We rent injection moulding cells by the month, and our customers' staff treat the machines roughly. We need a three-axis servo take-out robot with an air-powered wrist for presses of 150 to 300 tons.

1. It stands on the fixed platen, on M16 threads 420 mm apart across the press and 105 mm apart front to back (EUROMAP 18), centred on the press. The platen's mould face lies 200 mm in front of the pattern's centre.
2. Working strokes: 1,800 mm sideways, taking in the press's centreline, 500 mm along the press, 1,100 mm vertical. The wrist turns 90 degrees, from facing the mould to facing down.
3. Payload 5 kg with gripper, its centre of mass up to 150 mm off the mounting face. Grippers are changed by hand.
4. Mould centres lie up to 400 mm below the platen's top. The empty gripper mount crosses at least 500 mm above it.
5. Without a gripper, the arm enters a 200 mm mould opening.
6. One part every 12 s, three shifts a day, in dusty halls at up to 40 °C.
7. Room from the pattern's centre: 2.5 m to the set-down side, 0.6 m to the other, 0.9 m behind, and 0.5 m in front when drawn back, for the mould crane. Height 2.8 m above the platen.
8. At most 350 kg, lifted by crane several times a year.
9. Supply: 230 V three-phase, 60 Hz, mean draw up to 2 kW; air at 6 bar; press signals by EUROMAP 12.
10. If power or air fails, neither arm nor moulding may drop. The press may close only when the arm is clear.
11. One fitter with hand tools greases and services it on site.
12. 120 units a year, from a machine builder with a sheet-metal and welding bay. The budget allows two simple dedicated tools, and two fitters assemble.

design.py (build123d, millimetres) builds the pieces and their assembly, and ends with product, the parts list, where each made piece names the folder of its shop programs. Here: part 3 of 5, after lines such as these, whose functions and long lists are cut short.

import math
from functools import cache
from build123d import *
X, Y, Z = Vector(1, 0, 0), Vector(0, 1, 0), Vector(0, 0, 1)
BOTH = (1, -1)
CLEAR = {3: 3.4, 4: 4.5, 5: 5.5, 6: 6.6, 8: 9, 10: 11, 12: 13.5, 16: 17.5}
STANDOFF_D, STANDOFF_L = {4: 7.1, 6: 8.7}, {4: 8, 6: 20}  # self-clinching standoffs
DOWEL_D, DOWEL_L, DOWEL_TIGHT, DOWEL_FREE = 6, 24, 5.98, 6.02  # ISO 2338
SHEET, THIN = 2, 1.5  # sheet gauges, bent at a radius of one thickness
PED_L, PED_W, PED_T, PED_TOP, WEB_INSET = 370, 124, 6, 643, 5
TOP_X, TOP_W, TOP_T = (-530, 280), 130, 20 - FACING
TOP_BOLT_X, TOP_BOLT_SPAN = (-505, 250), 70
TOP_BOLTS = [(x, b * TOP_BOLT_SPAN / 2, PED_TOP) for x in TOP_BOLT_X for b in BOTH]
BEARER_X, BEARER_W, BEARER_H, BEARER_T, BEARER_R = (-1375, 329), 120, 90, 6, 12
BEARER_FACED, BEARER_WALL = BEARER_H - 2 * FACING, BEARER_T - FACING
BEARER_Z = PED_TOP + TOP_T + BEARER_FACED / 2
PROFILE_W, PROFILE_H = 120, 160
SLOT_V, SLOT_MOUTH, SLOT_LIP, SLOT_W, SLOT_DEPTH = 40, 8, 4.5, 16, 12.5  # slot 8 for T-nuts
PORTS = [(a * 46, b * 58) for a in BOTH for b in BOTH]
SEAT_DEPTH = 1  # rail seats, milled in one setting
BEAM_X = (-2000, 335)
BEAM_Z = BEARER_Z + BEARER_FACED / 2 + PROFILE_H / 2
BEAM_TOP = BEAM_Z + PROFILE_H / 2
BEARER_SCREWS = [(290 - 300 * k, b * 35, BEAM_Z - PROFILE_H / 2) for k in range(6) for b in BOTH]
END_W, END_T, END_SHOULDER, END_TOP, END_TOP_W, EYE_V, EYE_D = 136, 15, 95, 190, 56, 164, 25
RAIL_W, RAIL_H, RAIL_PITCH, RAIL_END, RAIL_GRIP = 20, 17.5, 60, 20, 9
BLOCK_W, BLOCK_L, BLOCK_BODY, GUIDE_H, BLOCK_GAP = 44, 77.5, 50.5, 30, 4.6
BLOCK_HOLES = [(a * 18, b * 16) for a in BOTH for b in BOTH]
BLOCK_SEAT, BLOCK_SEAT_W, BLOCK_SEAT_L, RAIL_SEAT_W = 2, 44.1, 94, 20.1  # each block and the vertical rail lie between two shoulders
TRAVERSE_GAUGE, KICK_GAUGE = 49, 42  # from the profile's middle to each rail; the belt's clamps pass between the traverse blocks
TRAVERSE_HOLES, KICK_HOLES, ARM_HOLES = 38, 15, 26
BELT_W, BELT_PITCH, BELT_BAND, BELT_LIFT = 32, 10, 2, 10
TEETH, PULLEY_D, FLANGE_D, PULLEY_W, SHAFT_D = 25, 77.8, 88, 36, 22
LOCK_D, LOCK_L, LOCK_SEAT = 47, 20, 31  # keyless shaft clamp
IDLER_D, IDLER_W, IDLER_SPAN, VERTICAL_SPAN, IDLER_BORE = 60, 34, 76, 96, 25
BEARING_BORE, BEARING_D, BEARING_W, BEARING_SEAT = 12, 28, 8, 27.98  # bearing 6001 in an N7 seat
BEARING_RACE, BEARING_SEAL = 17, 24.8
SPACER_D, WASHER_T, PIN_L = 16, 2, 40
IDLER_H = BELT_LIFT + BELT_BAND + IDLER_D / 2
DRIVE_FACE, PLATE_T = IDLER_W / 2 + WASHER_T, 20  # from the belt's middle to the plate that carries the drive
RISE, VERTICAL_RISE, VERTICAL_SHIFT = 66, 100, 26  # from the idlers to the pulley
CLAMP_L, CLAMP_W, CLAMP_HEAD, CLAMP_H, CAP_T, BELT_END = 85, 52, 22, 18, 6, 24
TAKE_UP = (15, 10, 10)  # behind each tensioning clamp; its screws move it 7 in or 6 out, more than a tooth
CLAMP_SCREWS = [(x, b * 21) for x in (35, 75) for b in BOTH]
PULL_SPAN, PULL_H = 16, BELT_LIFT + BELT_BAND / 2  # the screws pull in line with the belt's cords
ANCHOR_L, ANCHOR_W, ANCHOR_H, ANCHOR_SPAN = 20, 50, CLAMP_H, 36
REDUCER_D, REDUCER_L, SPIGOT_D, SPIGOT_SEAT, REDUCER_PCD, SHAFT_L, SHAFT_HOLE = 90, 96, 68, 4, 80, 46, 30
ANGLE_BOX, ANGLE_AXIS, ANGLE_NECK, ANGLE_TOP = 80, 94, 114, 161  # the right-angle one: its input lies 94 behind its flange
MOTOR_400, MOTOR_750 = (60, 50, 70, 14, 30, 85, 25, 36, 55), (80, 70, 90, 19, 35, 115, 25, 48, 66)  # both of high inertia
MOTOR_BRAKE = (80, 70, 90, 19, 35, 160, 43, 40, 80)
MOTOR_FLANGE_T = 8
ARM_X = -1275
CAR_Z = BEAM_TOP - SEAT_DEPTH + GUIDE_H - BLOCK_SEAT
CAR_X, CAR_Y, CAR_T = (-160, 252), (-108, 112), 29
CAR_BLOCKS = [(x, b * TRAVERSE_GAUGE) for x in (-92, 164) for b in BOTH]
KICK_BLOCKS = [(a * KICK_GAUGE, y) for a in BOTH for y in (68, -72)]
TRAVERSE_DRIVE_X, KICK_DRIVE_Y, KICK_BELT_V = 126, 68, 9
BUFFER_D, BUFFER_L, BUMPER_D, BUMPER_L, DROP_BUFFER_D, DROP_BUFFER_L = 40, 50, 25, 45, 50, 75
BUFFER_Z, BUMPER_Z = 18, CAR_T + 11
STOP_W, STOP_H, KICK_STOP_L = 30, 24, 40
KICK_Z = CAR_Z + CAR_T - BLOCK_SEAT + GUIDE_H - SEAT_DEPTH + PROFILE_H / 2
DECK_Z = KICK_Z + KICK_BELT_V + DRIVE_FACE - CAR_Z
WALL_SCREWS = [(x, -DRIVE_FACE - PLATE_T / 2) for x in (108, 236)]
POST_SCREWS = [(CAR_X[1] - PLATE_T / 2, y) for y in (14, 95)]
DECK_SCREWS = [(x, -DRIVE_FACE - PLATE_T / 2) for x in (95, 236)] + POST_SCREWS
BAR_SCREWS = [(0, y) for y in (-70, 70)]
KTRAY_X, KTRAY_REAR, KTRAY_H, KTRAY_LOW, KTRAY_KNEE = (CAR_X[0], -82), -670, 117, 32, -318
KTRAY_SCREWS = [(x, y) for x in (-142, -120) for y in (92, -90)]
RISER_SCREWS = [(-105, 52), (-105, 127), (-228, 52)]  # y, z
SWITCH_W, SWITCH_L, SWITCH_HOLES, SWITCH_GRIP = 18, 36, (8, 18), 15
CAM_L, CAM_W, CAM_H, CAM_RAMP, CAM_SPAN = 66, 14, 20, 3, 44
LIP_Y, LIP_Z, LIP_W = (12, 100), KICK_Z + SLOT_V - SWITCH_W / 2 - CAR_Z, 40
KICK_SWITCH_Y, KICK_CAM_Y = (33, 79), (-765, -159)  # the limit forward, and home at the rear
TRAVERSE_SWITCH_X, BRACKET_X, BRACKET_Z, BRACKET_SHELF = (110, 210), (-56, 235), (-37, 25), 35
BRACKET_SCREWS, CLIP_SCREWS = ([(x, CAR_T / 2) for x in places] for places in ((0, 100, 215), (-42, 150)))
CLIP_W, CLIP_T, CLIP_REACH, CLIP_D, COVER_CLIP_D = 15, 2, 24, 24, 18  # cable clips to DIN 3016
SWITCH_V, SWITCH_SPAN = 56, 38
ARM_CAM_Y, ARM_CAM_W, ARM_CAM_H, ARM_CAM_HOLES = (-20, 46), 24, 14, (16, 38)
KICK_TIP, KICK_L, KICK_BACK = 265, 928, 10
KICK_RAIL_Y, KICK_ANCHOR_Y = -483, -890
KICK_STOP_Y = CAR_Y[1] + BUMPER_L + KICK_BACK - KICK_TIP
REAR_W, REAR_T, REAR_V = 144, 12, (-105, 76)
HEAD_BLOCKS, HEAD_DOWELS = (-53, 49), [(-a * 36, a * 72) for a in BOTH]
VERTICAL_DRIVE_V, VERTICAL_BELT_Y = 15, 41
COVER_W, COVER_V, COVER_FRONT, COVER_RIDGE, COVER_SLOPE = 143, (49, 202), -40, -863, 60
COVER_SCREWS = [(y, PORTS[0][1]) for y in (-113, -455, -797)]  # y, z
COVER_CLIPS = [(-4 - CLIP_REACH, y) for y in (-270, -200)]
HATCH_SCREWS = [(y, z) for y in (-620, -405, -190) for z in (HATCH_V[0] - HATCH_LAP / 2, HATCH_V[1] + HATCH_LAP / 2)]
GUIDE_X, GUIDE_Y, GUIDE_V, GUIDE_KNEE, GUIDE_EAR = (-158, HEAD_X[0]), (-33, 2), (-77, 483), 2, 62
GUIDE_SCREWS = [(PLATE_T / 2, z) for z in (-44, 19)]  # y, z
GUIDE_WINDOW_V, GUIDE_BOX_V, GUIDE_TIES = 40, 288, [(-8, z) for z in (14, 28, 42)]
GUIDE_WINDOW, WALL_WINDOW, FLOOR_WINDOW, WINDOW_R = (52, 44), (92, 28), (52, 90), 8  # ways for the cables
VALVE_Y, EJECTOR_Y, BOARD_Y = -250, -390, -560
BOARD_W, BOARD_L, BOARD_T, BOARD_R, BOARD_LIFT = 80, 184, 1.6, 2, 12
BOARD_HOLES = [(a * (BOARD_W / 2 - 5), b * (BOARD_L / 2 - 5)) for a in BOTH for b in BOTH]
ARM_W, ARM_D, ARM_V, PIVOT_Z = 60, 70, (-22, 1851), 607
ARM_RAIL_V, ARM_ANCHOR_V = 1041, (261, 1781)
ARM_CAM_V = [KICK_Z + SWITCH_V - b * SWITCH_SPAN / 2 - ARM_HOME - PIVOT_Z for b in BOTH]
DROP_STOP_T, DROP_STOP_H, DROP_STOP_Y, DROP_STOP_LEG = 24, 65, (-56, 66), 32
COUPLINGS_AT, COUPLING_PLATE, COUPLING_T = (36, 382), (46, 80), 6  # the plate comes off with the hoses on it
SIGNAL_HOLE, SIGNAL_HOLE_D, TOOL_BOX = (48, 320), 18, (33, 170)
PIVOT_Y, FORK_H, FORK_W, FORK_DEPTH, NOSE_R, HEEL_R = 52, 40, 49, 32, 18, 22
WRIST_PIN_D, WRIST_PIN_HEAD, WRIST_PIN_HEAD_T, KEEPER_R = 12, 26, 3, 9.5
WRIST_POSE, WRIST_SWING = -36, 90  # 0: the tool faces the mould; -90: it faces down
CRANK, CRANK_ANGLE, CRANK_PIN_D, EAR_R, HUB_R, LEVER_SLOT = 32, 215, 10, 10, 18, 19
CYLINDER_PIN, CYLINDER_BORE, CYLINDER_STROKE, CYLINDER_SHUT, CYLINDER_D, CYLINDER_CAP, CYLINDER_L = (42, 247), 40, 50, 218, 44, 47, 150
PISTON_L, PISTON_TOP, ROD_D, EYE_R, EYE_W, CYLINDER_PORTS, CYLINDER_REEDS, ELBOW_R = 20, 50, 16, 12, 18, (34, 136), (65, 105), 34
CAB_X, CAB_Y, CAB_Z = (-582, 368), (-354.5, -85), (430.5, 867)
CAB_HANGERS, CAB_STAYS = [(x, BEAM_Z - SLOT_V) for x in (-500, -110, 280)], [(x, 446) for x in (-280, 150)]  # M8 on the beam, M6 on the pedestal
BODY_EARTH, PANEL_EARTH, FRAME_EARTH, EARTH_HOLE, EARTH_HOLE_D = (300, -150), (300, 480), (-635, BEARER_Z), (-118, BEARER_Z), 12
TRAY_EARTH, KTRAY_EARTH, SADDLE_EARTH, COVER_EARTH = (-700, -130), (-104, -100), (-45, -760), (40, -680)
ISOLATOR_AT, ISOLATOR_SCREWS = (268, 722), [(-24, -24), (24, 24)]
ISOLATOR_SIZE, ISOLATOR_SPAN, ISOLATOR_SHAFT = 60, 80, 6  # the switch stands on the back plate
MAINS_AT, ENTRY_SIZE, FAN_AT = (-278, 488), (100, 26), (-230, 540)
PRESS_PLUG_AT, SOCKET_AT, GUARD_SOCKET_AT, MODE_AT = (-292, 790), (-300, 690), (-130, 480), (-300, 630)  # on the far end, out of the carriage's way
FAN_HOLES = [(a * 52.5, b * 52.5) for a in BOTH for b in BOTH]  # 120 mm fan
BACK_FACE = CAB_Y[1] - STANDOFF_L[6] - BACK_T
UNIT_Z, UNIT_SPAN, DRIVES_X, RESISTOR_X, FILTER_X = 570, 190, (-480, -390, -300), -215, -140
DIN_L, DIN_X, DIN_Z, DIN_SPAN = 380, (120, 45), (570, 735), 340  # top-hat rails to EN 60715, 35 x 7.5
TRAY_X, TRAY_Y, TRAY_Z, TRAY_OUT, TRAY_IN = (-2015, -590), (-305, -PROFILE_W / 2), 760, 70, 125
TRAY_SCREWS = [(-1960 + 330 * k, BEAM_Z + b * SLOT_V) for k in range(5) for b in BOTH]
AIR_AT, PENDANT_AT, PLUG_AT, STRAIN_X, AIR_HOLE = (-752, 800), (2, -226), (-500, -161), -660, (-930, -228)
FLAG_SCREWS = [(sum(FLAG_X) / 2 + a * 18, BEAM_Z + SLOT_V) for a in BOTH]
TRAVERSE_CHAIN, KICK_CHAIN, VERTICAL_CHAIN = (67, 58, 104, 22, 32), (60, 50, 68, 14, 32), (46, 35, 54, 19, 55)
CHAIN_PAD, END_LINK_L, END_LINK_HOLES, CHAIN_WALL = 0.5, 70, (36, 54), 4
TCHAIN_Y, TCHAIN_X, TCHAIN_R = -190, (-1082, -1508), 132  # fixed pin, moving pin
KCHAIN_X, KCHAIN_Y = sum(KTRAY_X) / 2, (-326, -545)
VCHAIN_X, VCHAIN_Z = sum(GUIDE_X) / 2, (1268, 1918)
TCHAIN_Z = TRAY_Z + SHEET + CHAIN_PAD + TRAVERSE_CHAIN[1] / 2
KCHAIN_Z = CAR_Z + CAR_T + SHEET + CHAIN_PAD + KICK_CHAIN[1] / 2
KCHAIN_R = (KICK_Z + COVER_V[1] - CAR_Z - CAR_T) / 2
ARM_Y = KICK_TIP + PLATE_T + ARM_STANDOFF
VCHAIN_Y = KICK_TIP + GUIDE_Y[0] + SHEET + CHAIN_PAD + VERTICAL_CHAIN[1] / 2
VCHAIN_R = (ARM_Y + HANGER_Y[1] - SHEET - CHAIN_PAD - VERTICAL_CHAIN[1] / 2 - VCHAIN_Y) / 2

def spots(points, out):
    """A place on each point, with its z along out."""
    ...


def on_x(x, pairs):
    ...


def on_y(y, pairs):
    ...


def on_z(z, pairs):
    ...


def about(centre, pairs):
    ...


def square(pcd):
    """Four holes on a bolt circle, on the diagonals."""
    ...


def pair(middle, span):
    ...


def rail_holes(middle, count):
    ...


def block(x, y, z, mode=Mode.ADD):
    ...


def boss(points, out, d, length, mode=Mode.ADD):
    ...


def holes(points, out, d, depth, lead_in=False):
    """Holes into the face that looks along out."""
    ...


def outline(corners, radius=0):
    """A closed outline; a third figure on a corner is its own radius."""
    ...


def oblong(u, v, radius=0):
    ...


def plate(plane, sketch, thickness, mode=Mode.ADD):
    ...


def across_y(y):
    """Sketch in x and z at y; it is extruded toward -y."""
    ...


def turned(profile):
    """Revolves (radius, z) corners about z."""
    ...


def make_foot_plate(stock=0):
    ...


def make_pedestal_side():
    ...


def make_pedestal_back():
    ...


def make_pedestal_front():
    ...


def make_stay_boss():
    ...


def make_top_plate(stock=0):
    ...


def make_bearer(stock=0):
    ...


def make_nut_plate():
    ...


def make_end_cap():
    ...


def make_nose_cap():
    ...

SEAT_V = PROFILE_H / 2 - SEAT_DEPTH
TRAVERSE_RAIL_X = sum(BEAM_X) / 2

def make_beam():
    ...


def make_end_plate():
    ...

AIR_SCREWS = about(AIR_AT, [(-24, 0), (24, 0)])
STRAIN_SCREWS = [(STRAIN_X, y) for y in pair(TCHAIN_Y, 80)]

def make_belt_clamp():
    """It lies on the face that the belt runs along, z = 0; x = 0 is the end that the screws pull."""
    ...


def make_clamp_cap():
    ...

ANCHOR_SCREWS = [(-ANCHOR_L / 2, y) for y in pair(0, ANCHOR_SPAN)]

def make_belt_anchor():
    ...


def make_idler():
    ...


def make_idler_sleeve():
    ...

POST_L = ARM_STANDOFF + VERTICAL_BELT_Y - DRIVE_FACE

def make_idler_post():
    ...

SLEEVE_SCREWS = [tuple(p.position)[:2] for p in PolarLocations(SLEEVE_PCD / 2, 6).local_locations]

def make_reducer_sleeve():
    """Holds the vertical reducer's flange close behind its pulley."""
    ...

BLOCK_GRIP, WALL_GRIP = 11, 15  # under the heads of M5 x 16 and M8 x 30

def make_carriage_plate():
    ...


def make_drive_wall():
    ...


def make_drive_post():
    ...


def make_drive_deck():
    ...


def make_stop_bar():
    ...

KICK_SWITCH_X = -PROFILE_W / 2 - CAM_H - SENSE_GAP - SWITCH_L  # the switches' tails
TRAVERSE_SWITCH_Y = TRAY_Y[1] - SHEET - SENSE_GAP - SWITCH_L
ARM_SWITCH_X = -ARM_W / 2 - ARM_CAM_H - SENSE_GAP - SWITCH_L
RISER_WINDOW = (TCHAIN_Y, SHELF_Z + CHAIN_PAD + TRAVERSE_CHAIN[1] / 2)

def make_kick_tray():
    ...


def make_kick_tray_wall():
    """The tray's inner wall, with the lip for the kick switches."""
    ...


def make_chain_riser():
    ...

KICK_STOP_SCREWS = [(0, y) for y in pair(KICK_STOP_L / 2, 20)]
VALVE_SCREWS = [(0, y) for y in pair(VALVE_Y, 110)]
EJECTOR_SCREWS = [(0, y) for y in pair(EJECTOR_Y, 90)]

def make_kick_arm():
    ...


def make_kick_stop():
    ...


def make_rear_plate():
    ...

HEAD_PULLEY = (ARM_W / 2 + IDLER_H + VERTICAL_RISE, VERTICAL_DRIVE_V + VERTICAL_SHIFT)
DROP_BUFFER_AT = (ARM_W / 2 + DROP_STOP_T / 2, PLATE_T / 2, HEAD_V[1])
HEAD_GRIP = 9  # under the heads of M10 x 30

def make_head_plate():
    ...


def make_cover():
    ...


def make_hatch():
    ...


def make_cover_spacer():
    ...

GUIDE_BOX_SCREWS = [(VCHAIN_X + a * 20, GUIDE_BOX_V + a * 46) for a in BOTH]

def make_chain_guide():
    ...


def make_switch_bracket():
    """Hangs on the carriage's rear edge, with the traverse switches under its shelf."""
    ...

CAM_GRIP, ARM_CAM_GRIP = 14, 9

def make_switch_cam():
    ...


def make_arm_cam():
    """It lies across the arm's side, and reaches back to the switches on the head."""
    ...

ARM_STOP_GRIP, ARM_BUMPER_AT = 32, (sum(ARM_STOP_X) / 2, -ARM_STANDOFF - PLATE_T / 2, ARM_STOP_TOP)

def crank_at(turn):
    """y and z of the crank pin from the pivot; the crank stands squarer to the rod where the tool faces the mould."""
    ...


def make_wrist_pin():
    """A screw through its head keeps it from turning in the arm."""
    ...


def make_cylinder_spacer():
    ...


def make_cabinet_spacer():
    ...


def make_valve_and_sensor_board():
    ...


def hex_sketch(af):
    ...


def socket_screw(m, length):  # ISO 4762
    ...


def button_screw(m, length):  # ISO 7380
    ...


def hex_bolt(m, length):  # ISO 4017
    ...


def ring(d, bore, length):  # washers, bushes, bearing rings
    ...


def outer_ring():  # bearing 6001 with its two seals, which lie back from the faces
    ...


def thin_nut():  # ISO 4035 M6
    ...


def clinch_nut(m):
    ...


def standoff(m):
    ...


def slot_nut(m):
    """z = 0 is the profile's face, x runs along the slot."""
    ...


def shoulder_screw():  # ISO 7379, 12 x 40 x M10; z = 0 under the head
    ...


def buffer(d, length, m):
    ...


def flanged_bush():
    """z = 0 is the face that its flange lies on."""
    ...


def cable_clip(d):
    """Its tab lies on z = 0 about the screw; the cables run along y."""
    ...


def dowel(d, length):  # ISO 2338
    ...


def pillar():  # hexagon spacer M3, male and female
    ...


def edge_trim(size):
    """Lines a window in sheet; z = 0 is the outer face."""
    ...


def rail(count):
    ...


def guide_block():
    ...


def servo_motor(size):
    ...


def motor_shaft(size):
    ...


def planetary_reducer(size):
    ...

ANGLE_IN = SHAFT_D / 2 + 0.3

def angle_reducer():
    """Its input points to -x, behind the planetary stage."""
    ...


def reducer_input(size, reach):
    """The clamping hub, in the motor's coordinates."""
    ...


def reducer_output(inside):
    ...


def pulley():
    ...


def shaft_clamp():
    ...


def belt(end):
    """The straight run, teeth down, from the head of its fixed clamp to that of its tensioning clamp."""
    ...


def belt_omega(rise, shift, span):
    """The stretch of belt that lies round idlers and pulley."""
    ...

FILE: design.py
# ======== Cable chains: x along the chain, z toward the inside of its bend ========
def chain_plates(size, outer=None, inner=None):
    """Side plates. outer: (pin, end) of the outer layer, which carries the pivot; inner: (start, eye) of the inner layer."""
    high, wide = size[1:3]
    for b in BOTH:
        for span, centre, level in ((outer, 0, 0), (inner, 1, CHAIN_WALL + 0.3)):
            if span:
                y = b * (wide / 2 - level)
                block(span, (y, y - b * CHAIN_WALL), pair(0, high))
                boss([(span[centre], y, 0)], Y * -b, high, CHAIN_WALL)


def chain_joints(size, pin=None, eye=None):
    """Room for the neighbours' round ends, then pivot and stop pins, and their eyes and slots: a link turns from straight to the bend's angle."""
    high, wide = size[1:3]
    for b in BOTH:
        out, under = Y * b, wide / 2 - CHAIN_WALL
        if pin is not None:
            holes([(pin, b * under, 0)], out, high + 0.8, CHAIN_WALL + 0.3)
            boss([(pin, b * under, 0)], -out, high / 4, CHAIN_WALL)
            boss([(pin - high / 3, b * under, 0)], -out, high / 8, CHAIN_WALL / 2)
        if eye is not None:
            holes([(eye, b * wide / 2, 0)], out, high + 0.8, CHAIN_WALL + 0.3)
            holes([(eye, b * under, 0)], out, high / 4 + 0.3, CHAIN_WALL + 0.3)
    if eye is not None:
        with BuildSketch() as slot:
            SlotArc(Edge.make_circle(high / 3, start_angle=180, end_angle=180 + size[4]), high / 8 + 0.3)
        plate(across_y(wide / 2), Pos(eye, 0) * slot.sketch, wide, Mode.SUBTRACT)


def chain_gap(size):
    """How far the plates stay from the next pin."""
    return math.ceil(size[1] / 2 * math.tan(math.radians(size[4] / 2)) + 3.5)


def chain_link(size):
    pitch, high, wide = size[:3]
    gap, cheek = chain_gap(size), wide / 2 - CHAIN_WALL
    with BuildPart() as part:
        chain_plates(size, (0, pitch - gap), (gap, pitch))
        for b in BOTH:
            block((gap, pitch - gap), (b * cheek, b * (cheek - 0.3)), pair(0, high))
            block(pair(pitch / 2, 0.36 * pitch), pair(0, 2 * cheek - 2 * CHAIN_WALL), (b * high / 2, b * (high / 2 - 4)))
        chain_joints(size, 0, pitch)
    return part.part


def chain_end(size, way, side):
    """An end link that reaches along way (-1: the fixed end) with its foot on side (1: inside the bend)."""
    high, wide = size[1:3]
    gap, far, foot, cheek = chain_gap(size), way * END_LINK_L, side * (high / 2 + CHAIN_PAD), wide / 2 - CHAIN_WALL
    with BuildPart() as part:
        chain_plates(size, *(((0, far), None) if way > 0 else (None, (far, 0))))
        for b in BOTH:
            block((way * gap, far), (b * wide / 2, b * (cheek - CHAIN_WALL - 0.3)), pair(0, high))
        block((way * (high / 2 + 1), far), pair(0, wide), (foot, foot - side * 6))
        chain_joints(size, *((0, None) if way > 0 else (None, 0)))
        holes([(way * s, 0, foot) for s in END_LINK_HOLES], Z * side, 5, 6)
    return part.part


def chain_pins(size, radius, end):
    """x, z and heading of every pin when the moving end stands at x = end: along the tray, round the bend, and back."""
    pitch, count = size[0], size[3]

    def on_path(s, centre):
        turn = min(max(s - centre, 0) / radius, math.pi)
        return min(s, centre) + radius * math.sin(turn) - max(s - centre - math.pi * radius, 0), radius * (1 - math.cos(turn))

    def solve(miss, low, high):
        for _ in range(32):
            low, high = (low, (low + high) / 2) if miss((low + high) / 2) > 0 else ((low + high) / 2, high)
        return low

    def walk(centre):
        s, pins = 0, [(0, 0)]
        for _ in range(count):
            s = solve(lambda t: math.dist(on_path(t, centre), pins[-1]) - pitch, s, s + 1.2 * pitch)
            pins.append(on_path(s, centre))
        return pins

    guess = (count * pitch - math.pi * radius + end) / 2
    pins = walk(solve(lambda centre: walk(centre)[-1][0] - end, guess - 10, guess + 10))
    return [(*a, math.degrees(math.atan2(abs(b[1] - a[1]), b[0] - a[0]))) for a, b in zip(pins, pins[1:])] + [(end, 2 * radius, 180)]


# ======== Sensors, air and electrical units ========
def proximity_switch():
    """From its tail along y to its active face."""
    with BuildPart() as part:
        block(pair(0, SWITCH_W), (0, SWITCH_L), (0, SWITCH_W))
        holes([(0, s, SWITCH_W) for s in SWITCH_HOLES], Z, CLEAR[3], SWITCH_W)
        holes([(0, s, SWITCH_W) for s in SWITCH_HOLES], Z, 6, SWITCH_W - SWITCH_GRIP)
    return part.part


BOX_FLOOR = 5.5


def junction_box(wide, high, deep, screws, socket=0):
    with BuildPart() as part:
        plate(Plane.XY, oblong(pair(0, wide), pair(0, high), 5), deep - 7)
        plate(Plane.XY.offset(deep - 7), oblong(pair(0, wide - 1), pair(0, high - 1), 5), 7)  # lid
        boss([(0, high / 2, deep / 2 + 2)], Y, 18, 16)  # gland
        if socket:
            boss([(0, high / 4, deep)], Z, socket, 5)
        holes(on_z(deep, screws), Z, CLEAR[4], deep)
        holes(on_z(deep, screws), Z, 8, deep - BOX_FLOOR)
    return part.part


def coupling():
    with BuildPart() as part:
        boss([(0, 0, -COUPLING_T - 2)], Z, 10, COUPLING_T + 2)
        plate(Plane.XY, hex_sketch(14), 5)
        boss([(0, 0, 5)], Z, 13, 14)
        holes([(0, 0, 19)], Z, 6.1, 30)
    return part.part


def valve_block():
    with BuildPart() as part:
        block((-38, 38), pair(0, 124), (0, 6))
        block((-38, 38), pair(0, 92), (6, 26))
        for y in (-33, -11, 11, 33):
            block((-42, 42), pair(y, 18), (26, 56))
        holes([(0, y, 6) for y in pair(0, 110)], Z, CLEAR[5], 6)
    return part.part


def ejector():
    with BuildPart() as part:
        block((-15, 15), pair(0, 104), (0, 6))
        block((-12, 12), pair(0, 74), (6, 52))
        boss([(0, -18, 52)], Z, 18, 26)  # silencer
        block((-12, 12), (4, 34), (52, 74))  # vacuum switch
        holes([(0, y, 6) for y in pair(0, 90)], Z, CLEAR[5], 6)
    return part.part


def air_unit():
    """Bracket, regulator with knob and gauge, and the shut-off valve with its pressure switch; y = 0 is the tray's wall."""
    with BuildPart() as part:
        block((-34, 34), (0, -3), (-34, 8))
        block((-34, 34), (0, -54), (-34, -37))
        boss([(0, -30, -34)], Z, 32, 50)
        boss([(0, -30, -34)], Z, 42, 8)
        plate(Plane.XY.offset(-92), oblong((-24, 24), (-54, -6), 5), 55)
        boss([(0, -54, -66)], -Y, 40, 20)
        block((-24, -58), (-14, -46), (-56, -110))
        block((-30, -56), (-16, -44), (-56, -40))
        boss([(24, -30, -66)], X, 20, 34)
        holes([(x - AIR_AT[0], -3, 0) for x, _ in AIR_SCREWS], -Y, CLEAR[5], 3)
        holes([(0, -30, -92)], -Z, 36, 10)
    return part.part


def filter_bowl():
    with BuildPart() as part:
        turned([(16, 8), (18, 8), (18, 0), (21, 0), (21, -86, 12), (7, -86), (7, -112), (0, -112), (0, -80), (16, -80, 8)])
    return part.part


def strain_relief():
    with BuildPart() as part:
        plate(Plane.YZ.offset(-15), oblong(pair(0, 110), (0, 62), 3), 30)
        plate(Plane.YZ.offset(-15), oblong(pair(0, 84), pair(TCHAIN_Z - TRAY_Z - SHEET, 17), 4), 30, Mode.SUBTRACT)
        holes([(0, y - TCHAIN_Y, 0) for _, y in STRAIN_SCREWS], -Z, 5, 12)
    return part.part


def cylinder_length(turn):
    y, z = crank_at(turn)
    return math.dist((PIVOT_Y + y, z), CYLINDER_PIN)


SHORTEST, LONGEST = cylinder_length(-WRIST_SWING), cylinder_length(0)


def cylinder_barrel():
    """Hangs from its pin along -z; its elbows and reed switches look toward -y."""
    with BuildPart() as part:
        boss([(-EYE_W / 2, 0, 0)], X, 2 * EYE_R, EYE_W)
        block(pair(0, EYE_W), (-10, 10), (0, -20))
        boss([(0, 0, -20)], -Z, CYLINDER_D, CYLINDER_L - 20)
        for port in CYLINDER_PORTS:
            with BuildSketch(Plane.XY.offset(-port)):
                Circle(CYLINDER_CAP / 2)
                Rectangle(CYLINDER_D + 0.4, CYLINDER_D + 0.4, mode=Mode.INTERSECT)
            extrude(amount=14, both=True)
            boss([(0, 0, -port)], -Y, 13, ELBOW_R + 6)
            boss([(0, -ELBOW_R, -port)], Z, 11, 16)
        for reed in CYLINDER_REEDS:
            block(pair(0, 6), (0, -CYLINDER_D / 2 - 6), pair(-reed, 24))
        holes([(EYE_W / 2, 0, 0)], X, WRIST_PIN_D + 0.03, EYE_W)
        holes([(0, 0, -PISTON_TOP)], Z, CYLINDER_BORE, PISTON_L + CYLINDER_STROKE)
        holes([(0, 0, -CYLINDER_L)], -Z, ROD_D + 0.1, CYLINDER_L - PISTON_TOP)
    return part.part


def piston_rod():
    """Stands on its eye along +z."""
    top = CYLINDER_SHUT - PISTON_TOP
    with BuildPart() as part:
        boss([(-EYE_W / 2, 0, 0)], X, 2 * EYE_R, EYE_W)
        boss([(0, 0, 0)], Z, 14, 40)
        boss([(0, 0, 40)], Z, ROD_D, top - 40)
        boss([(0, 0, top)], -Z, CYLINDER_BORE - 0.1, PISTON_L)
        holes([(EYE_W / 2, 0, 0)], X, CRANK_PIN_D + 0.05, EYE_W)
    return part.part


def panel_unit(wide, high, deep, fins=0):
    """A unit with a screw lug above and below; it stands on y = 0 and reaches toward -y."""
    with BuildPart() as part:
        block(pair(0, wide), (0, -3), pair(0, UNIT_SPAN + 16))
        block(pair(0, wide), (0, -deep), pair(0, high))
        for k in range(fins):
            block(pair(wide / 2, 20), (-8 - 10 * k, -14 - 10 * k), pair(0, high), Mode.SUBTRACT)
        for z in (-45, 0, 45) if fins else ():
            block((-wide / 2 + 6, -wide / 2 + 22), (-deep, -deep - 14), pair(z, 34))  # plugs
        holes([(0, -3, z) for z in pair(0, UNIT_SPAN)], -Y, CLEAR[5], 3)
    return part.part


def din_rail():
    side = [(0, 13.5), (-6.5, 13.5), (-6.5, 17.5), (-7.5, 17.5), (-7.5, 12.5), (-1, 12.5)]
    with BuildPart() as part:
        plate(Plane.YZ.offset(-DIN_L / 2), outline(side + [(y, -z) for y, z in side[::-1]]), DIN_L)
        holes([(x, -1, 0) for x in pair(0, DIN_SPAN)], -Y, CLEAR[5], 1)
    return part.part


def din_unit(wide, high, deep, slices=1):
    """Clips over the rail's lips."""
    with BuildPart() as part:
        block(pair(0, wide), (-4.5, -0.7 * deep), pair(0, high))
        block(pair(0, wide), (-4.5, -deep), pair(0, 0.55 * high))
        block(pair(0, wide), (0, -7.5), pair(0, 33.8), Mode.SUBTRACT)
        block(pair(0, wide), (-6.5, -7.5), pair(0, 35), Mode.SUBTRACT)
        for k in range(1, slices):
            block(pair(wide * (k / slices - 0.5), 0.6), (-0.6 * deep, -deep), pair(0, high), Mode.SUBTRACT)
    return part.part


def fan():
    with BuildPart() as part:
        plate(Plane.XY, oblong(pair(0, 120), pair(0, 120), 6), 38)
        holes([(0, 0, 38)], Z, 114, 38)
        boss([(0, 0, 4)], Z, 50, 34)
        with PolarLocations(40, 7):
            with Locations(Location((0, 0, 20), (35, 0, 0))):
                Box(36, 30, 2)
        holes(on_z(0, FAN_HOLES), -Z, 4, 10)
    return part.part


def flanged_socket(body, size, deep, screws, m):
    with BuildPart() as part:
        plate(Plane.XY, oblong(pair(0, size[0]), pair(0, size[1]), 3), 4)
        plate(Plane.XY, body, deep)
        holes(on_z(4, screws), Z, CLEAR[m], 4)
    return part.part


def pendant_plug():
    with BuildPart() as part:
        boss([(0, 0, 8)], Z, 27, 24)
        boss([(-26, 0, 36)], X, 28, 42)
        boss([(16, 0, 36)], X, 18, 36)
        holes([(0, 0, 8)], -Z, 22, 10)
    return part.part


def key_switch():
    """For a hole of 22.5; z = 0 is the outer face of the sheet."""
    with BuildPart() as part:
        turned([(0, -45), (10, -45), (10, -14), (11, -14), (11, 0), (15, 0), (15, 14, 2), (0, 14)])
        block(pair(0, 20), pair(0, 2.5), (14, 36))
    return part.part


def holster_switch():
    """For a hole of 18.5; z = 0 is the face that its flange lies on, and the plunger stands free."""
    with BuildPart() as part:
        turned([(0, -40), (9, -40), (9, 0), (12, 0), (12, 2.5), (4, 2.5), (4, 12, 2), (0, 12)])
    return part.part


def isolator_plate():
    with BuildPart() as part:
        plate(Plane.XY, oblong(pair(0, 80), pair(0, 80), 6), 14)
        holes([(0, 0, 14)], Z, 10.1, 14)
        holes(on_z(14, ISOLATOR_SCREWS), Z, CLEAR[4], 14)
        holes(on_z(14, ISOLATOR_SCREWS), Z, 8, 6)
    return part.part


def isolator_knob():
    with BuildPart() as part:
        turned([(0, -12), (5, -12), (5, 14), (28, 14), (27, 28, 3), (0, 28)])
        block(pair(0, ISOLATOR_SHAFT + 0.2), pair(0, ISOLATOR_SHAFT + 0.2), (-12, 2), Mode.SUBTRACT)
        plate(Plane.XY.offset(28), oblong(pair(0, 54), pair(0, 14), 5), 22)
    return part.part


def door_coupling():
    """Behind the panel; it takes the handle's screws, and lets go of the shaft only when that stands at off."""
    with BuildPart() as part:
        plate(Plane.XY.offset(-12), oblong(pair(0, 64), pair(0, 64), 4), 12)
        holes([(0, 0, 0)], Z, 10.1, 12)
        holes(on_z(0, ISOLATOR_SCREWS), Z, 4, 12)
    return part.part


def isolator_block():
    """Stands on y = 0, with its square shaft out to the handle."""
    with BuildPart() as part:
        block(pair(0, 20), (0, -3), pair(0, ISOLATOR_SPAN + 16))
        block(pair(0, ISOLATOR_SIZE), (0, -70), pair(0, ISOLATOR_SIZE))
        block(pair(0, ISOLATOR_SHAFT), (0, CAB_Y[0] - BACK_FACE), pair(0, ISOLATOR_SHAFT))
        holes([(0, -3, z) for z in pair(0, ISOLATOR_SPAN)], -Y, CLEAR[5], 3)
    return part.part


PENDANT_H = 126
SCREEN = ((-85, 35), (-35, 55), (PENDANT_H - 1, PENDANT_H))


def pendant():
    with BuildPart() as part:
        plate(Plane.XY, oblong((-128, 118), (-72, 80), 8), 60)
        plate(Plane.XY.offset(60), oblong((-95, 112), (-62, 70), 30), 34)  # grip with the enabling switch
        plate(Plane.XY.offset(PENDANT_H - 32), oblong((-135, 125), (-80, 95), 40), 32)
        fillet(part.edges().group_by(Axis.Z)[-1], 10)
        block(*SCREEN, Mode.SUBTRACT)
    return part.part


def pendant_screen():
    with BuildPart() as part:
        block(*SCREEN)
    return part.part


def stop_button():
    with BuildPart() as part:
        turned([(0, 0), (11, 0), (11, 10), (19, 10), (19, 22, 4), (0, 22)])
    return part.part


# ======== Places ========
def frame(origin, x, z):
    return Plane(origin, x_dir=x, z_dir=z).location


def fixed(base, points, out):
    """Places for screws or nuts on points of a link, with their heads toward out."""
    return [base * p for p in spots(points, out)]


WORLD, BEAM, CAR, KICK_ARM, ARM = Pos(0, 0, 0), Pos(0, 0, BEAM_Z), Pos(ARM_X, 0, CAR_Z), Pos(ARM_X, KICK_TIP, KICK_Z), Pos(ARM_X, ARM_Y, PIVOT_Z)
TOOL = ARM * Pos(0, PIVOT_Y, 0) * Rot(WRIST_POSE, 0, 0)
CRANK_PIN = TOOL * Pos(0, *crank_at(0))
ROD_WAY = ((ARM * Pos(0, *CYLINDER_PIN)).position - CRANK_PIN.position).normalized()
BARREL, ROD = frame((ARM * Pos(0, *CYLINDER_PIN)).position, X, ROD_WAY), frame(CRANK_PIN.position, X, ROD_WAY)
BACK = Pos(0, BACK_FACE, 0)

# The three drives, in the order traverse, kick, vertical: x along the belt, y along the shafts, z off the face that carries the belt
OMEGA = [frame((ARM_X + TRAVERSE_DRIVE_X, 0, BEAM_TOP), X, Z), frame((ARM_X + PROFILE_W / 2, KICK_DRIVE_Y, KICK_Z + KICK_BELT_V), -Y, X),
         frame((ARM_X + ARM_W / 2, ARM_Y + VERTICAL_BELT_Y, KICK_Z + VERTICAL_DRIVE_V), -Z, X)]
WRAPS = [(RISE, 0, IDLER_SPAN), (RISE, 0, IDLER_SPAN), (VERTICAL_RISE, -VERTICAL_SHIFT, VERTICAL_SPAN)]
IDLERS = [o * frame((x, 0, IDLER_H), X, Y) for o, (*_, span) in zip(OMEGA, WRAPS) for x in pair(0, span)]
PULLEYS = [o * frame((shift, 0, IDLER_H + rise), X, Y) for o, (rise, shift, _) in zip(OMEGA, WRAPS)]
REDUCERS = [p * Pos(0, 0, -DRIVE_FACE - PLATE_T) for p in PULLEYS]
MOTORS = [REDUCERS[0] * Pos(0, 0, -REDUCER_L), REDUCERS[1] * Pos(0, 0, -REDUCER_L), REDUCERS[2] * frame((-ANGLE_TOP, 0, -ANGLE_AXIS), -Z, X)]
MOTOR_SIZES, RATIOS = (MOTOR_750, MOTOR_400, MOTOR_BRAKE), (7, 10, 5)  # the loads' inertias are 11, 15 and 8 times the rotors'
SLEEVE = KICK_ARM * frame((HEAD_PULLEY[0], PLATE_T, HEAD_PULLEY[1]), X, Y)
POSTS = [p * Pos(0, 0, -DRIVE_FACE - POST_L) for p in IDLERS[4:]]

# Each belt from its fixed end; its span; its clamps, fixed and tensioning
BELTS = [frame((BEAM_X[1], 0, BEAM_TOP), -X, Z), KICK_ARM * frame((PROFILE_W / 2, KICK_ANCHOR_Y, KICK_BELT_V), Y, X),
         ARM * frame((ARM_W / 2, VERTICAL_BELT_Y, ARM_ANCHOR_V[0]), Z, X)]
SPANS = (BEAM_X[1] - BEAM_X[0], -KICK_ANCHOR_Y, ARM_ANCHOR_V[1] - ARM_ANCHOR_V[0])
BELT_ENDS = [b * p for b, span in zip(BELTS, SPANS) for p in (Pos(0, 0, 0), Pos(span, 0, 0) * Rot(0, 0, 180))]
CLAMPS = [p * Pos(k % 2 * TAKE_UP[k // 2], 0, 0) for k, p in enumerate(BELT_ENDS)]
ANCHORS = [BELT_ENDS[k] for k in (2, 4)]


def pulls(x):
    return [(x, y, PULL_H) for y in pair(0, PULL_SPAN)]


TRAVERSE_RAILS = [Pos(TRAVERSE_RAIL_X, b * TRAVERSE_GAUGE, BEAM_Z + SEAT_V) for b in BOTH]
KICK_RAILS = [KICK_ARM * frame((a * KICK_GAUGE, KICK_RAIL_Y, -SEAT_V), Y, -Z) for a in BOTH]
ARM_RAIL = ARM * frame((0, SEAT_DEPTH, ARM_RAIL_V), Z, -Y)
# On every rail, the two blocks turn their grease nipples away from each other, toward the grease gun
BLOCKS = [*(CAR * frame((x, y, BLOCK_SEAT - GUIDE_H), -X * x, Z) for x, y in CAR_BLOCKS),
          *(CAR * frame((x, y, CAR_T - BLOCK_SEAT + GUIDE_H), -Y * y, -Z) for x, y in KICK_BLOCKS),
          *(KICK_ARM * frame((0, PLATE_T - BLOCK_SEAT + GUIDE_H, z), -Z * z, -Y) for z in HEAD_BLOCKS)]
SWITCHES = [*(CAR * frame((x, TRAVERSE_SWITCH_Y, BRACKET_Z[0]), -X, -Z) for x in TRAVERSE_SWITCH_X),
            *(CAR * frame((KICK_SWITCH_X, y, LIP_Z), -Y, Z) for y in KICK_SWITCH_Y),
            *(KICK_ARM * frame((ARM_SWITCH_X, PLATE_T + BOARD_LIFT, z), Z, Y) for z in pair(SWITCH_V, SWITCH_SPAN))]
CAMS = [KICK_ARM * frame((-PROFILE_W / 2, y, SLOT_V), Y, -X) for y in KICK_CAM_Y]
ARM_CAMS = [ARM * frame((-ARM_W / 2, 0, z), Z, -X) for z in ARM_CAM_V]
CLIPS = [CAR * frame((x, CAR_Y[0] - SHEET, z), -Z, -Y) for x, z in CLIP_SCREWS] + [KICK_ARM * Pos(x, y, COVER_V[1]) for x, y in COVER_CLIPS]
COUPLING_AT = ARM * frame((-ARM_W / 2, *COUPLINGS_AT), -Y, -X)
ISOLATOR = frame((ISOLATOR_AT[0], CAB_Y[0] - THIN, ISOLATOR_AT[1]), X, -Y)
FAN = frame((CAB_X[1] - SHEET, *FAN_AT), Y, -X)
PRESS_SOCKET, SOCKET, GUARD_SOCKET, MODE = (frame((CAB_X[1], *centre), Y, X) for centre in (PRESS_PLUG_AT, SOCKET_AT, GUARD_SOCKET_AT, MODE_AT))
PENDANT, PLUG = Pos(*PENDANT_AT, CAB_Z[1]), frame((*PLUG_AT, CAB_Z[1] + 14), X, Y)
AIR = Pos(AIR_AT[0], TRAY_Y[0], AIR_AT[1])
BOARD = KICK_ARM * Pos(0, BOARD_Y, PROFILE_H / 2 + BOARD_LIFT)
GUIDE_BOX, TOOL_BOX_AT = KICK_ARM * frame((VCHAIN_X, GUIDE_Y[0] + SHEET - STANDOFF_L[4], GUIDE_BOX_V), -X, -Y), ARM * frame((-ARM_W / 2, *TOOL_BOX), -Y, -X)
EARTH_STUDS = [(Pos(*BODY_EARTH, CAB_Z[0]), SHEET), (frame((PANEL_EARTH[0], CAB_Y[0] - THIN, PANEL_EARTH[1]), X, Y), THIN),
               (frame((*TRAY_EARTH, TRAY_Z + SHEET), -X, -Z), SHEET), (CAR * frame((*KTRAY_EARTH, CAR_T), Y, Z), SHEET),
               (KICK_ARM * Pos(*SADDLE_EARTH, COVER_V[1]), SHEET), (KICK_ARM * frame((*COVER_EARTH, COVER_V[1]), Y, -Z), THIN)]
GUIDE_BOX_HOLES, TOOL_BOX_HOLES = [(-20, -46), (20, 46)], [(17, -52), (-17, 52)]

# Units on the two rails in the cabinet: x, rail, width, height, depth
DIN_UNITS = {"Power supply": (0, 0, 60, 125, 115), "Contactor": (75, 0, 45, 80, 90), "Breaker": (145, 0, 54, 85, 72), "Mains terminals": (225, 0, 64, 60, 48),
             "Guard relay": (-104, 1, 23, 100, 115), "Zone relay": (-77, 1, 23, 100, 115), "Controller": (10, 1, 140, 100, 75),
             "Safety relay": (104, 1, 45, 100, 115), "Interface relays": (154, 1, 50, 80, 70), "Signal terminals": (207, 1, 52, 56, 44)}
DIN = {name: BACK * Pos(x, 0, DIN_Z[row]) for name, (x, row, *_) in DIN_UNITS.items()}

# Chains: size, bend radius, place of the fixed pin, x of the moving pin there, and how that changes with the axis
CHAINS = {"traverse": (TRAVERSE_CHAIN, TCHAIN_R, frame((TCHAIN_X[0], TCHAIN_Y, TCHAIN_Z), -X, Z), TCHAIN_X[0] - TCHAIN_X[1], -1),
          "kick": (KICK_CHAIN, KCHAIN_R, frame((ARM_X + KCHAIN_X, KCHAIN_Y[0], KCHAIN_Z), -Y, Z), KCHAIN_Y[0] - KCHAIN_Y[1], -1),
          "vertical": (VERTICAL_CHAIN, VCHAIN_R, frame((ARM_X + VCHAIN_X, VCHAIN_Y, VCHAIN_Z[0]), Z, Y), VCHAIN_Z[1] - VCHAIN_Z[0], 1)}
END_SIDE = {"traverse": 1, "kick": 1, "vertical": -1}


@cache
def chain_at(axis, stroke=0):
    size, radius, _, end, way = CHAINS[axis]
    return chain_pins(size, radius, end + way * stroke)


def chain_places(axis):
    """The fixed end, the links, the moving end."""
    start = CHAINS[axis][2]
    return [start] + [start * Pos(x, 0, z) * Rot(0, -heading, 0) for x, z, heading in chain_at(axis)]


def chain_screws(axis):
    places, lift = chain_places(axis), CHAINS[axis][0][1] / 2 + CHAIN_PAD + SHEET
    return [p for end, way, side in ((places[0], -1, -1), (places[-1], 1, END_SIDE[axis]))
            for p in fixed(end, [(way * s, 0, side * lift) for s in END_LINK_HOLES], Z * side)]


if __name__ == "__main__":
    side, end_plate, clamp, cap, anchor = make_pedestal_side(), make_end_plate(), make_belt_clamp(), make_clamp_cap(), make_belt_anchor()
    idler, idler_sleeve, post, cam, arm_cam, wrist_pin = make_idler(), make_idler_sleeve(), make_idler_post(), make_switch_cam(), make_arm_cam(), make_wrist_pin()
    cabinet_spacer, cover_spacer = make_cabinet_spacer(), make_cover_spacer()
    long_rail, kick_rail, runner, wheel = rail(TRAVERSE_HOLES), rail(KICK_HOLES), guide_block(), pulley()
    lock, switch, push_in, servo_drive, top_hat = shaft_clamp(), proximity_switch(), coupling(), panel_unit(70, 170, 170, 6), din_rail()
    link = {axis: chain_link(c[0]) for axis, c in CHAINS.items()}
    first = {axis: chain_end(c[0], -1, -1) for axis, c in CHAINS.items()}
    last = {axis: chain_end(c[0], 1, END_SIDE[axis]) for axis, c in CHAINS.items()}
    nut_plate, stay_boss, cylinder_spacer, bush = make_nut_plate(), make_stay_boss(), make_cylinder_spacer(), flanged_bush()
    round_socket = flanged_socket(Circle(11), (36, 36), 18, square(38), 3)
    races = [p * Pos(0, 0, z) for p in IDLERS for z in (-IDLER_W / 2, IDLER_W / 2 - BEARING_W)]
    planet_shaft = reducer_output(REDUCER_L / 2 - 0.2)
    assembly = Compound(children=[
        # pedestal, bearer and beam
        WORLD * make_foot_plate(),  # Foot plate-1
        *[Pos(0, y, 0) * side for y in (PED_W / 2, PED_T - PED_W / 2)],  # Pedestal side
        Pos(PED_L / 2 - WEB_INSET - PED_T, 0, 0) * make_pedestal_back(),  # Pedestal back-1
        WORLD * make_pedestal_front(),  # Pedestal front-1
        Pos(0, 0, PED_TOP) * make_top_plate(),  # Top plate-1
        *[p * stay_boss for p in spots(on_y(CAB_Y[1], CAB_STAYS), Y)],  # Stay boss
        Pos(0, 0, BEARER_Z) * make_bearer(),  # Bearer-1
        *[Pos(x, 0, PED_TOP + TOP_T + BEARER_WALL) * nut_plate for x in TOP_BOLT_X],  # Nut plate
        frame((BEARER_X[1], 0, BEARER_Z), Z, X) * make_end_cap(),  # End cap-1
        frame((BEARER_X[0], 0, BEARER_Z), X - Z, -X - Z) * Pos(-2, 0, 0) * make_nose_cap(),  # Nose cap-1
        BEAM * make_beam(),  # Beam-1
        *[p * socket_screw(8, 20) for p in fixed(Pos(0, 0, -BEARER_WALL), BEARER_SCREWS, -Z)],  # Bearer screw
        *[p * socket_screw(12, 40) for p in spots(TOP_BOLTS, -Z)],  # Pedestal screw
        *[frame((x, TRAY_Y[1], z), X, -Y) * slot_nut(8) for x, z in CAB_HANGERS],  # Cabinet slot nut
        *[frame((x, TRAY_Y[1], z), X, -Y) * slot_nut(5) for x, z in TRAY_SCREWS + FLAG_SCREWS],  # Slot nut
        *[p * Pos(x, 0, 0) * slot_nut(5) for p in CAMS for x in pair(0, CAM_SPAN)],  # Slot nut
        *[BEAM * Pos(x, 0, 0) * end_plate for x in (BEAM_X[1], BEAM_X[0] - END_T)],  # End plate
        *[p * hex_bolt(10, 35) for x, a in zip(BEAM_X[::-1], BOTH) for p in fixed(BEAM, on_x(x + a * END_T, PORTS), X * a)],  # End plate bolt
        # guides
        *[p * long_rail for p in TRAVERSE_RAILS],  # Traverse rail
        *[p * kick_rail for p in KICK_RAILS],  # Kick rail
        ARM_RAIL * rail(ARM_HOLES),  # Vertical rail-1
        *[r * Pos(x, 0, RAIL_GRIP) * socket_screw(5, 16) for rails, n in ((TRAVERSE_RAILS, TRAVERSE_HOLES), (KICK_RAILS, KICK_HOLES), ([ARM_RAIL], ARM_HOLES)) for r in rails for x in rail_holes(0, n)],  # Rail screw
        *[p * runner for p in BLOCKS],  # Guide block
        *[p * Pos(x, y, GUIDE_H + BLOCK_GRIP) * socket_screw(5, 16) for p in BLOCKS for x, y in BLOCK_HOLES],  # Block screw
        # carriage
        CAR * make_carriage_plate(),  # Carriage plate-1
        CAR * make_drive_wall(),  # Drive wall-1
        CAR * make_drive_post(),  # Drive post-1
        *[p * socket_screw(8, 30) for p in fixed(CAR, on_z(CAR_T - WALL_GRIP, WALL_SCREWS + POST_SCREWS), -Z)],  # Wall screw
        CAR * Pos(0, 0, DECK_Z) * make_drive_deck(),  # Drive deck-1
        *[CAR * Pos(p) * socket_screw(8, 35) for p in on_z(DECK_Z + PLATE_T, DECK_SCREWS)],  # Deck screw
        CAR * Pos(0, 0, CAR_T) * make_stop_bar(),  # Stop bar-1
        *[CAR * Pos(p) * socket_screw(8, 30) for p in on_z(CAR_T + WALL_GRIP, BAR_SCREWS)],  # Stop bar screw
        *[CAR * frame((x, 0, BUFFER_Z), Y, X * a) * buffer(BUFFER_D, BUFFER_L, 8) for x, a in zip(CAR_X, (-1, 1))],  # Traverse buffer
        *[CAR * frame((0, y, BUMPER_Z), X, Y * b) * buffer(BUMPER_D, BUMPER_L, 6) for y, b in zip(CAR_Y, (-1, 1))],  # Buffer
        ARM * Pos(ARM_BUMPER_AT) * buffer(BUMPER_D, BUMPER_L, 6),  # Buffer-3
        KICK_ARM * Pos(DROP_BUFFER_AT) * buffer(DROP_BUFFER_D, DROP_BUFFER_L, 10),  # Drop buffer-1
        CAR * make_kick_tray(),  # Kick tray-1
        CAR * make_kick_tray_wall(),  # Kick tray wall-1
        *[CAR * Pos(p) * button_screw(5, 10) for p in on_z(CAR_T + SHEET, KTRAY_SCREWS)],  # Kick tray screw, thread lock
        CAR * make_chain_riser(),  # Chain riser-1
        *[p * button_screw(5, 8) for p in fixed(CAR, on_x(KTRAY_X[0] - SHEET, RISER_SCREWS), -X)],  # Riser screw, thread lock
        *[p * clinch_nut(5) for p in fixed(CAR, on_x(KTRAY_X[0] + SHEET, RISER_SCREWS), X)],  # Riser nut
        CAR * frame((KTRAY_X[0], *RISER_WINDOW), Y, -X) * edge_trim(WALL_WINDOW),  # Wall trim-1
        CAR * Pos(KCHAIN_X, TCHAIN_Y, CAR_T + SHEET) * edge_trim(FLOOR_WINDOW),  # Floor trim-1
        # drives
        MOTORS[0] * servo_motor(MOTOR_750),  # Traverse motor-1
        MOTORS[0] * motor_shaft(MOTOR_750),  # Traverse motor shaft-1
        REDUCERS[0] * planetary_reducer(MOTOR_750),  # Traverse reducer-1
        MOTORS[0] * reducer_input(MOTOR_750, REDUCER_L / 2 - 0.2),  # Traverse reducer input-1
        REDUCERS[0] * planet_shaft,  # Traverse reducer output-1
        MOTORS[1] * servo_motor(MOTOR_400),  # Kick motor-1
        MOTORS[1] * motor_shaft(MOTOR_400),  # Kick motor shaft-1
        REDUCERS[1] * planetary_reducer(MOTOR_400),  # Kick reducer-1
        MOTORS[1] * reducer_input(MOTOR_400, REDUCER_L / 2 - 0.2),  # Kick reducer input-1
        REDUCERS[1] * planet_shaft,  # Kick reducer output-1
        MOTORS[2] * servo_motor(MOTOR_BRAKE),  # Vertical motor-1
        MOTORS[2] * motor_shaft(MOTOR_BRAKE),  # Vertical motor shaft-1
        REDUCERS[2] * angle_reducer(),  # Vertical reducer-1
        MOTORS[2] * reducer_input(MOTOR_BRAKE, ANGLE_TOP - ANGLE_IN),  # Vertical reducer input-1
        REDUCERS[2] * reducer_output(ANGLE_AXIS + 19.8),  # Vertical reducer output-1
        *[p * socket_screw(5, 16) for m, size in zip(MOTORS, MOTOR_SIZES) for p in fixed(m, on_z(-MOTOR_FLANGE_T, square(size[2])), -Z)],  # Motor screw
        *[r * Pos(p) * socket_screw(6, 25) for r in REDUCERS for p in on_z(PLATE_T - 6.5, square(REDUCER_PCD))],  # Reducer screw
        SLEEVE * make_reducer_sleeve(),  # Reducer sleeve-1
        *[p * socket_screw(5, 30) for p in fixed(SLEEVE, on_z(-PLATE_T, SLEEVE_SCREWS), -Z)],  # Sleeve screw
        *[p * wheel for p in PULLEYS],  # Pulley
        *[p * Pos(0, 0, PULLEY_W / 2 - LOCK_SEAT) * lock for p in PULLEYS],  # Shaft clamp
        *[p * idler for p in IDLERS],  # Idler
        *[p * outer_ring() for p in races],  # Bearing outer ring
        *[p * ring(BEARING_RACE, BEARING_BORE, BEARING_W) for p in races],  # Bearing inner ring
        *[p * Pos(0, 0, BEARING_W - IDLER_W / 2) * idler_sleeve for p in IDLERS],  # Idler sleeve
        *[p * Pos(0, 0, -DRIVE_FACE) * ring(18, 12.1, WASHER_T) for p in IDLERS],  # Support washer
        *[p * Pos(0, 0, IDLER_W / 2) * shoulder_screw() for p in IDLERS],  # Idler pin
        *[p * post for p in POSTS],  # Idler post
        *[s * socket_screw(12, 35) for p in POSTS for s in fixed(p, [(0, 0, -PLATE_T)], -Z)],  # Post screw, thread lock
        # belts: each is one length, drawn as a straight run on its link and a loop on its drive
        BELTS[0] * belt(SPANS[0] - TAKE_UP[0]),  # Traverse belt-1
        OMEGA[0] * belt_omega(*WRAPS[0]),  # Traverse belt loop-1
        BELTS[1] * belt(SPANS[1] - TAKE_UP[1]),  # Kick belt-1
        OMEGA[1] * belt_omega(*WRAPS[1]),  # Kick belt loop-1
        BELTS[2] * belt(SPANS[2] - TAKE_UP[2]),  # Vertical belt-1
        OMEGA[2] * belt_omega(*WRAPS[2]),  # Vertical belt loop-1
        *[p * clamp for p in CLAMPS],  # Belt clamp
        *[p * Pos(0, 0, BELT_LIFT + BELT_BAND) * cap for p in CLAMPS],  # Clamp cap
        *[c * Pos(p) * button_screw(4, 16) for c in CLAMPS for p in on_z(BELT_LIFT + BELT_BAND + CAP_T, CLAMP_SCREWS)],  # Clamp screw
        *[p * socket_screw(6, 35) for k, end in enumerate(BELT_ENDS[::2]) for p in fixed(end, pulls(-PLATE_T if k else -END_T), -X)],  # Belt screw
        *[p * hex_bolt(6, 45) for end, t in ((BELT_ENDS[1], END_T), (BELT_ENDS[3], PLATE_T)) for p in fixed(end, pulls(-t), -X)],  # Tension screw
        *[p * hex_bolt(6, 90) for p in fixed(BELT_ENDS[5], pulls(-DROP_STOP_H), -X)],  # Long tension screw
        *[p * thin_nut() for end in BELT_ENDS[1::2] for p in fixed(end, pulls(0), X)],  # Lock nut
        *[p * anchor for p in ANCHORS],  # Belt anchor
        *[a * Pos(p) * socket_screw(6, 25) for a in ANCHORS for p in on_z(ANCHOR_H, ANCHOR_SCREWS)],  # Anchor screw
        # kick arm and head
        KICK_ARM * make_kick_arm(),  # Kick arm-1
        KICK_ARM * Pos(0, KICK_STOP_Y, -PROFILE_H / 2 - STOP_H) * make_kick_stop(),  # Kick stop-1
        *[p * socket_screw(6, 25) for p in fixed(KICK_ARM, on_z(7 - PROFILE_H / 2 - STOP_H, about((0, KICK_STOP_Y), KICK_STOP_SCREWS)), -Z)],  # Kick stop screw
        KICK_ARM * Pos(0, -KICK_L, 0) * make_rear_plate(),  # Rear plate-1
        *[p * socket_screw(10, 30) for p in fixed(KICK_ARM, on_y(-KICK_L - REAR_T, PORTS), -Y)],  # Rear plate screw
        *[p * dowel(DOWEL_D, DOWEL_L) for p in fixed(KICK_ARM, on_y(-DOWEL_L / 2, HEAD_DOWELS), Y)],  # Head dowel
        KICK_ARM * make_head_plate(),  # Head plate-1
        *[p * socket_screw(10, 30) for p in fixed(KICK_ARM, on_y(HEAD_GRIP, PORTS), Y)],  # Head screw
        KICK_ARM * make_chain_guide(),  # Chain guide-1
        *[p * socket_screw(6, 12) for p in fixed(KICK_ARM, on_x(GUIDE_X[1] - SHEET, GUIDE_SCREWS), -X)],  # Guide screw, thread lock
        *[p * standoff(4) for p in fixed(KICK_ARM, on_y(GUIDE_Y[0] + SHEET, GUIDE_BOX_SCREWS), -Y)],  # Box standoff
        KICK_ARM * frame((VCHAIN_X, GUIDE_Y[0], GUIDE_WINDOW_V), X, -Y) * edge_trim(GUIDE_WINDOW),  # Guide trim-1
        GUIDE_BOX * junction_box(58, 110, 32, GUIDE_BOX_HOLES),  # Junction box-1
        TOOL_BOX_AT * junction_box(54, 124, 36, TOOL_BOX_HOLES, 30),  # Tool box-1
        *[b * Pos(p) * socket_screw(4, 12) for b, screws in ((GUIDE_BOX, GUIDE_BOX_HOLES), (TOOL_BOX_AT, TOOL_BOX_HOLES)) for p in on_z(BOX_FLOOR, screws)],  # Box screw
        CAR * make_switch_bracket(),  # Switch bracket-1
        *[p * button_screw(5, 10) for p in fixed(CAR, on_y(CAR_Y[0] - SHEET, BRACKET_SCREWS), -Y)],  # Bracket screw, thread lock
        *[p * cable_clip(CLIP_D) for p in CLIPS[:2]],  # Cable clip
        *[p * cable_clip(COVER_CLIP_D) for p in CLIPS[2:]],  # Cover clip
        *[p * Pos(0, 0, CLIP_T) * button_screw(5, 12) for p in CLIPS],  # Clip screw, thread lock
        *[p * switch for p in SWITCHES],  # Proximity switch
        *[p * Pos(0, s, SWITCH_GRIP) * socket_screw(3, 20) for p in SWITCHES for s in SWITCH_HOLES],  # Switch screw
        *[n * clinch_nut(3) for p in SWITCHES[:4] for n in fixed(p, [(0, s, -SHEET) for s in SWITCH_HOLES], -Z)],  # Switch nut
        *[p * cam for p in CAMS],  # Switch cam
        *[p * Pos(x, 0, CAM_GRIP) * socket_screw(5, 25) for p in CAMS for x in pair(0, CAM_SPAN)],  # Cam screw
        *[p * arm_cam for p in ARM_CAMS],  # Arm cam
        *[p * Pos(0, y, ARM_CAM_GRIP) * socket_screw(5, 16) for p in ARM_CAMS for y in ARM_CAM_HOLES],  # Arm cam screw
        # under the cover
        KICK_ARM * Pos(0, VALVE_Y, PROFILE_H / 2) * valve_block(),  # Valve block-1
        KICK_ARM * Pos(0, EJECTOR_Y, PROFILE_H / 2) * ejector(),  # Vacuum ejector-1
        *[KICK_ARM * Pos(p) * socket_screw(5, 16) for p in on_z(PROFILE_H / 2 + 6, VALVE_SCREWS + EJECTOR_SCREWS)],  # Valve screw
        *[BOARD * Pos(p) * pillar() for p in on_z(-BOARD_LIFT, BOARD_HOLES)],  # Pillar
        *[p * Pos(0, s, -BOARD_LIFT) * pillar() for p in SWITCHES[4:] for s in SWITCH_HOLES],  # Pillar
        BOARD * make_valve_and_sensor_board(),  # Valve and sensor board-1
        *[BOARD * Pos(p) * socket_screw(3, 6) for p in on_z(BOARD_T, BOARD_HOLES)],  # Board screw
        KICK_ARM * make_cover(),  # Cover-1
        *[p * clinch_nut(4) for p in fixed(KICK_ARM, on_x(COVER_W / 2 - THIN, HATCH_SCREWS), -X)],  # Hatch nut
        KICK_ARM * Pos(COVER_W / 2, 0, 0) * make_hatch(),  # Hatch-1
        *[p * button_screw(4, 6) for p in fixed(KICK_ARM, on_x(COVER_W / 2 + THIN, HATCH_SCREWS), X)],  # Hatch screw, thread lock
        *[p * cover_spacer for a in BOTH for p in fixed(KICK_ARM, on_x(a * PROFILE_W / 2, COVER_SCREWS), X * a)],  # Cover spacer
        *[p * socket_screw(5, 20) for a in BOTH for p in fixed(KICK_ARM, on_x(a * COVER_W / 2, COVER_SCREWS), X * a)],  # Cover screw
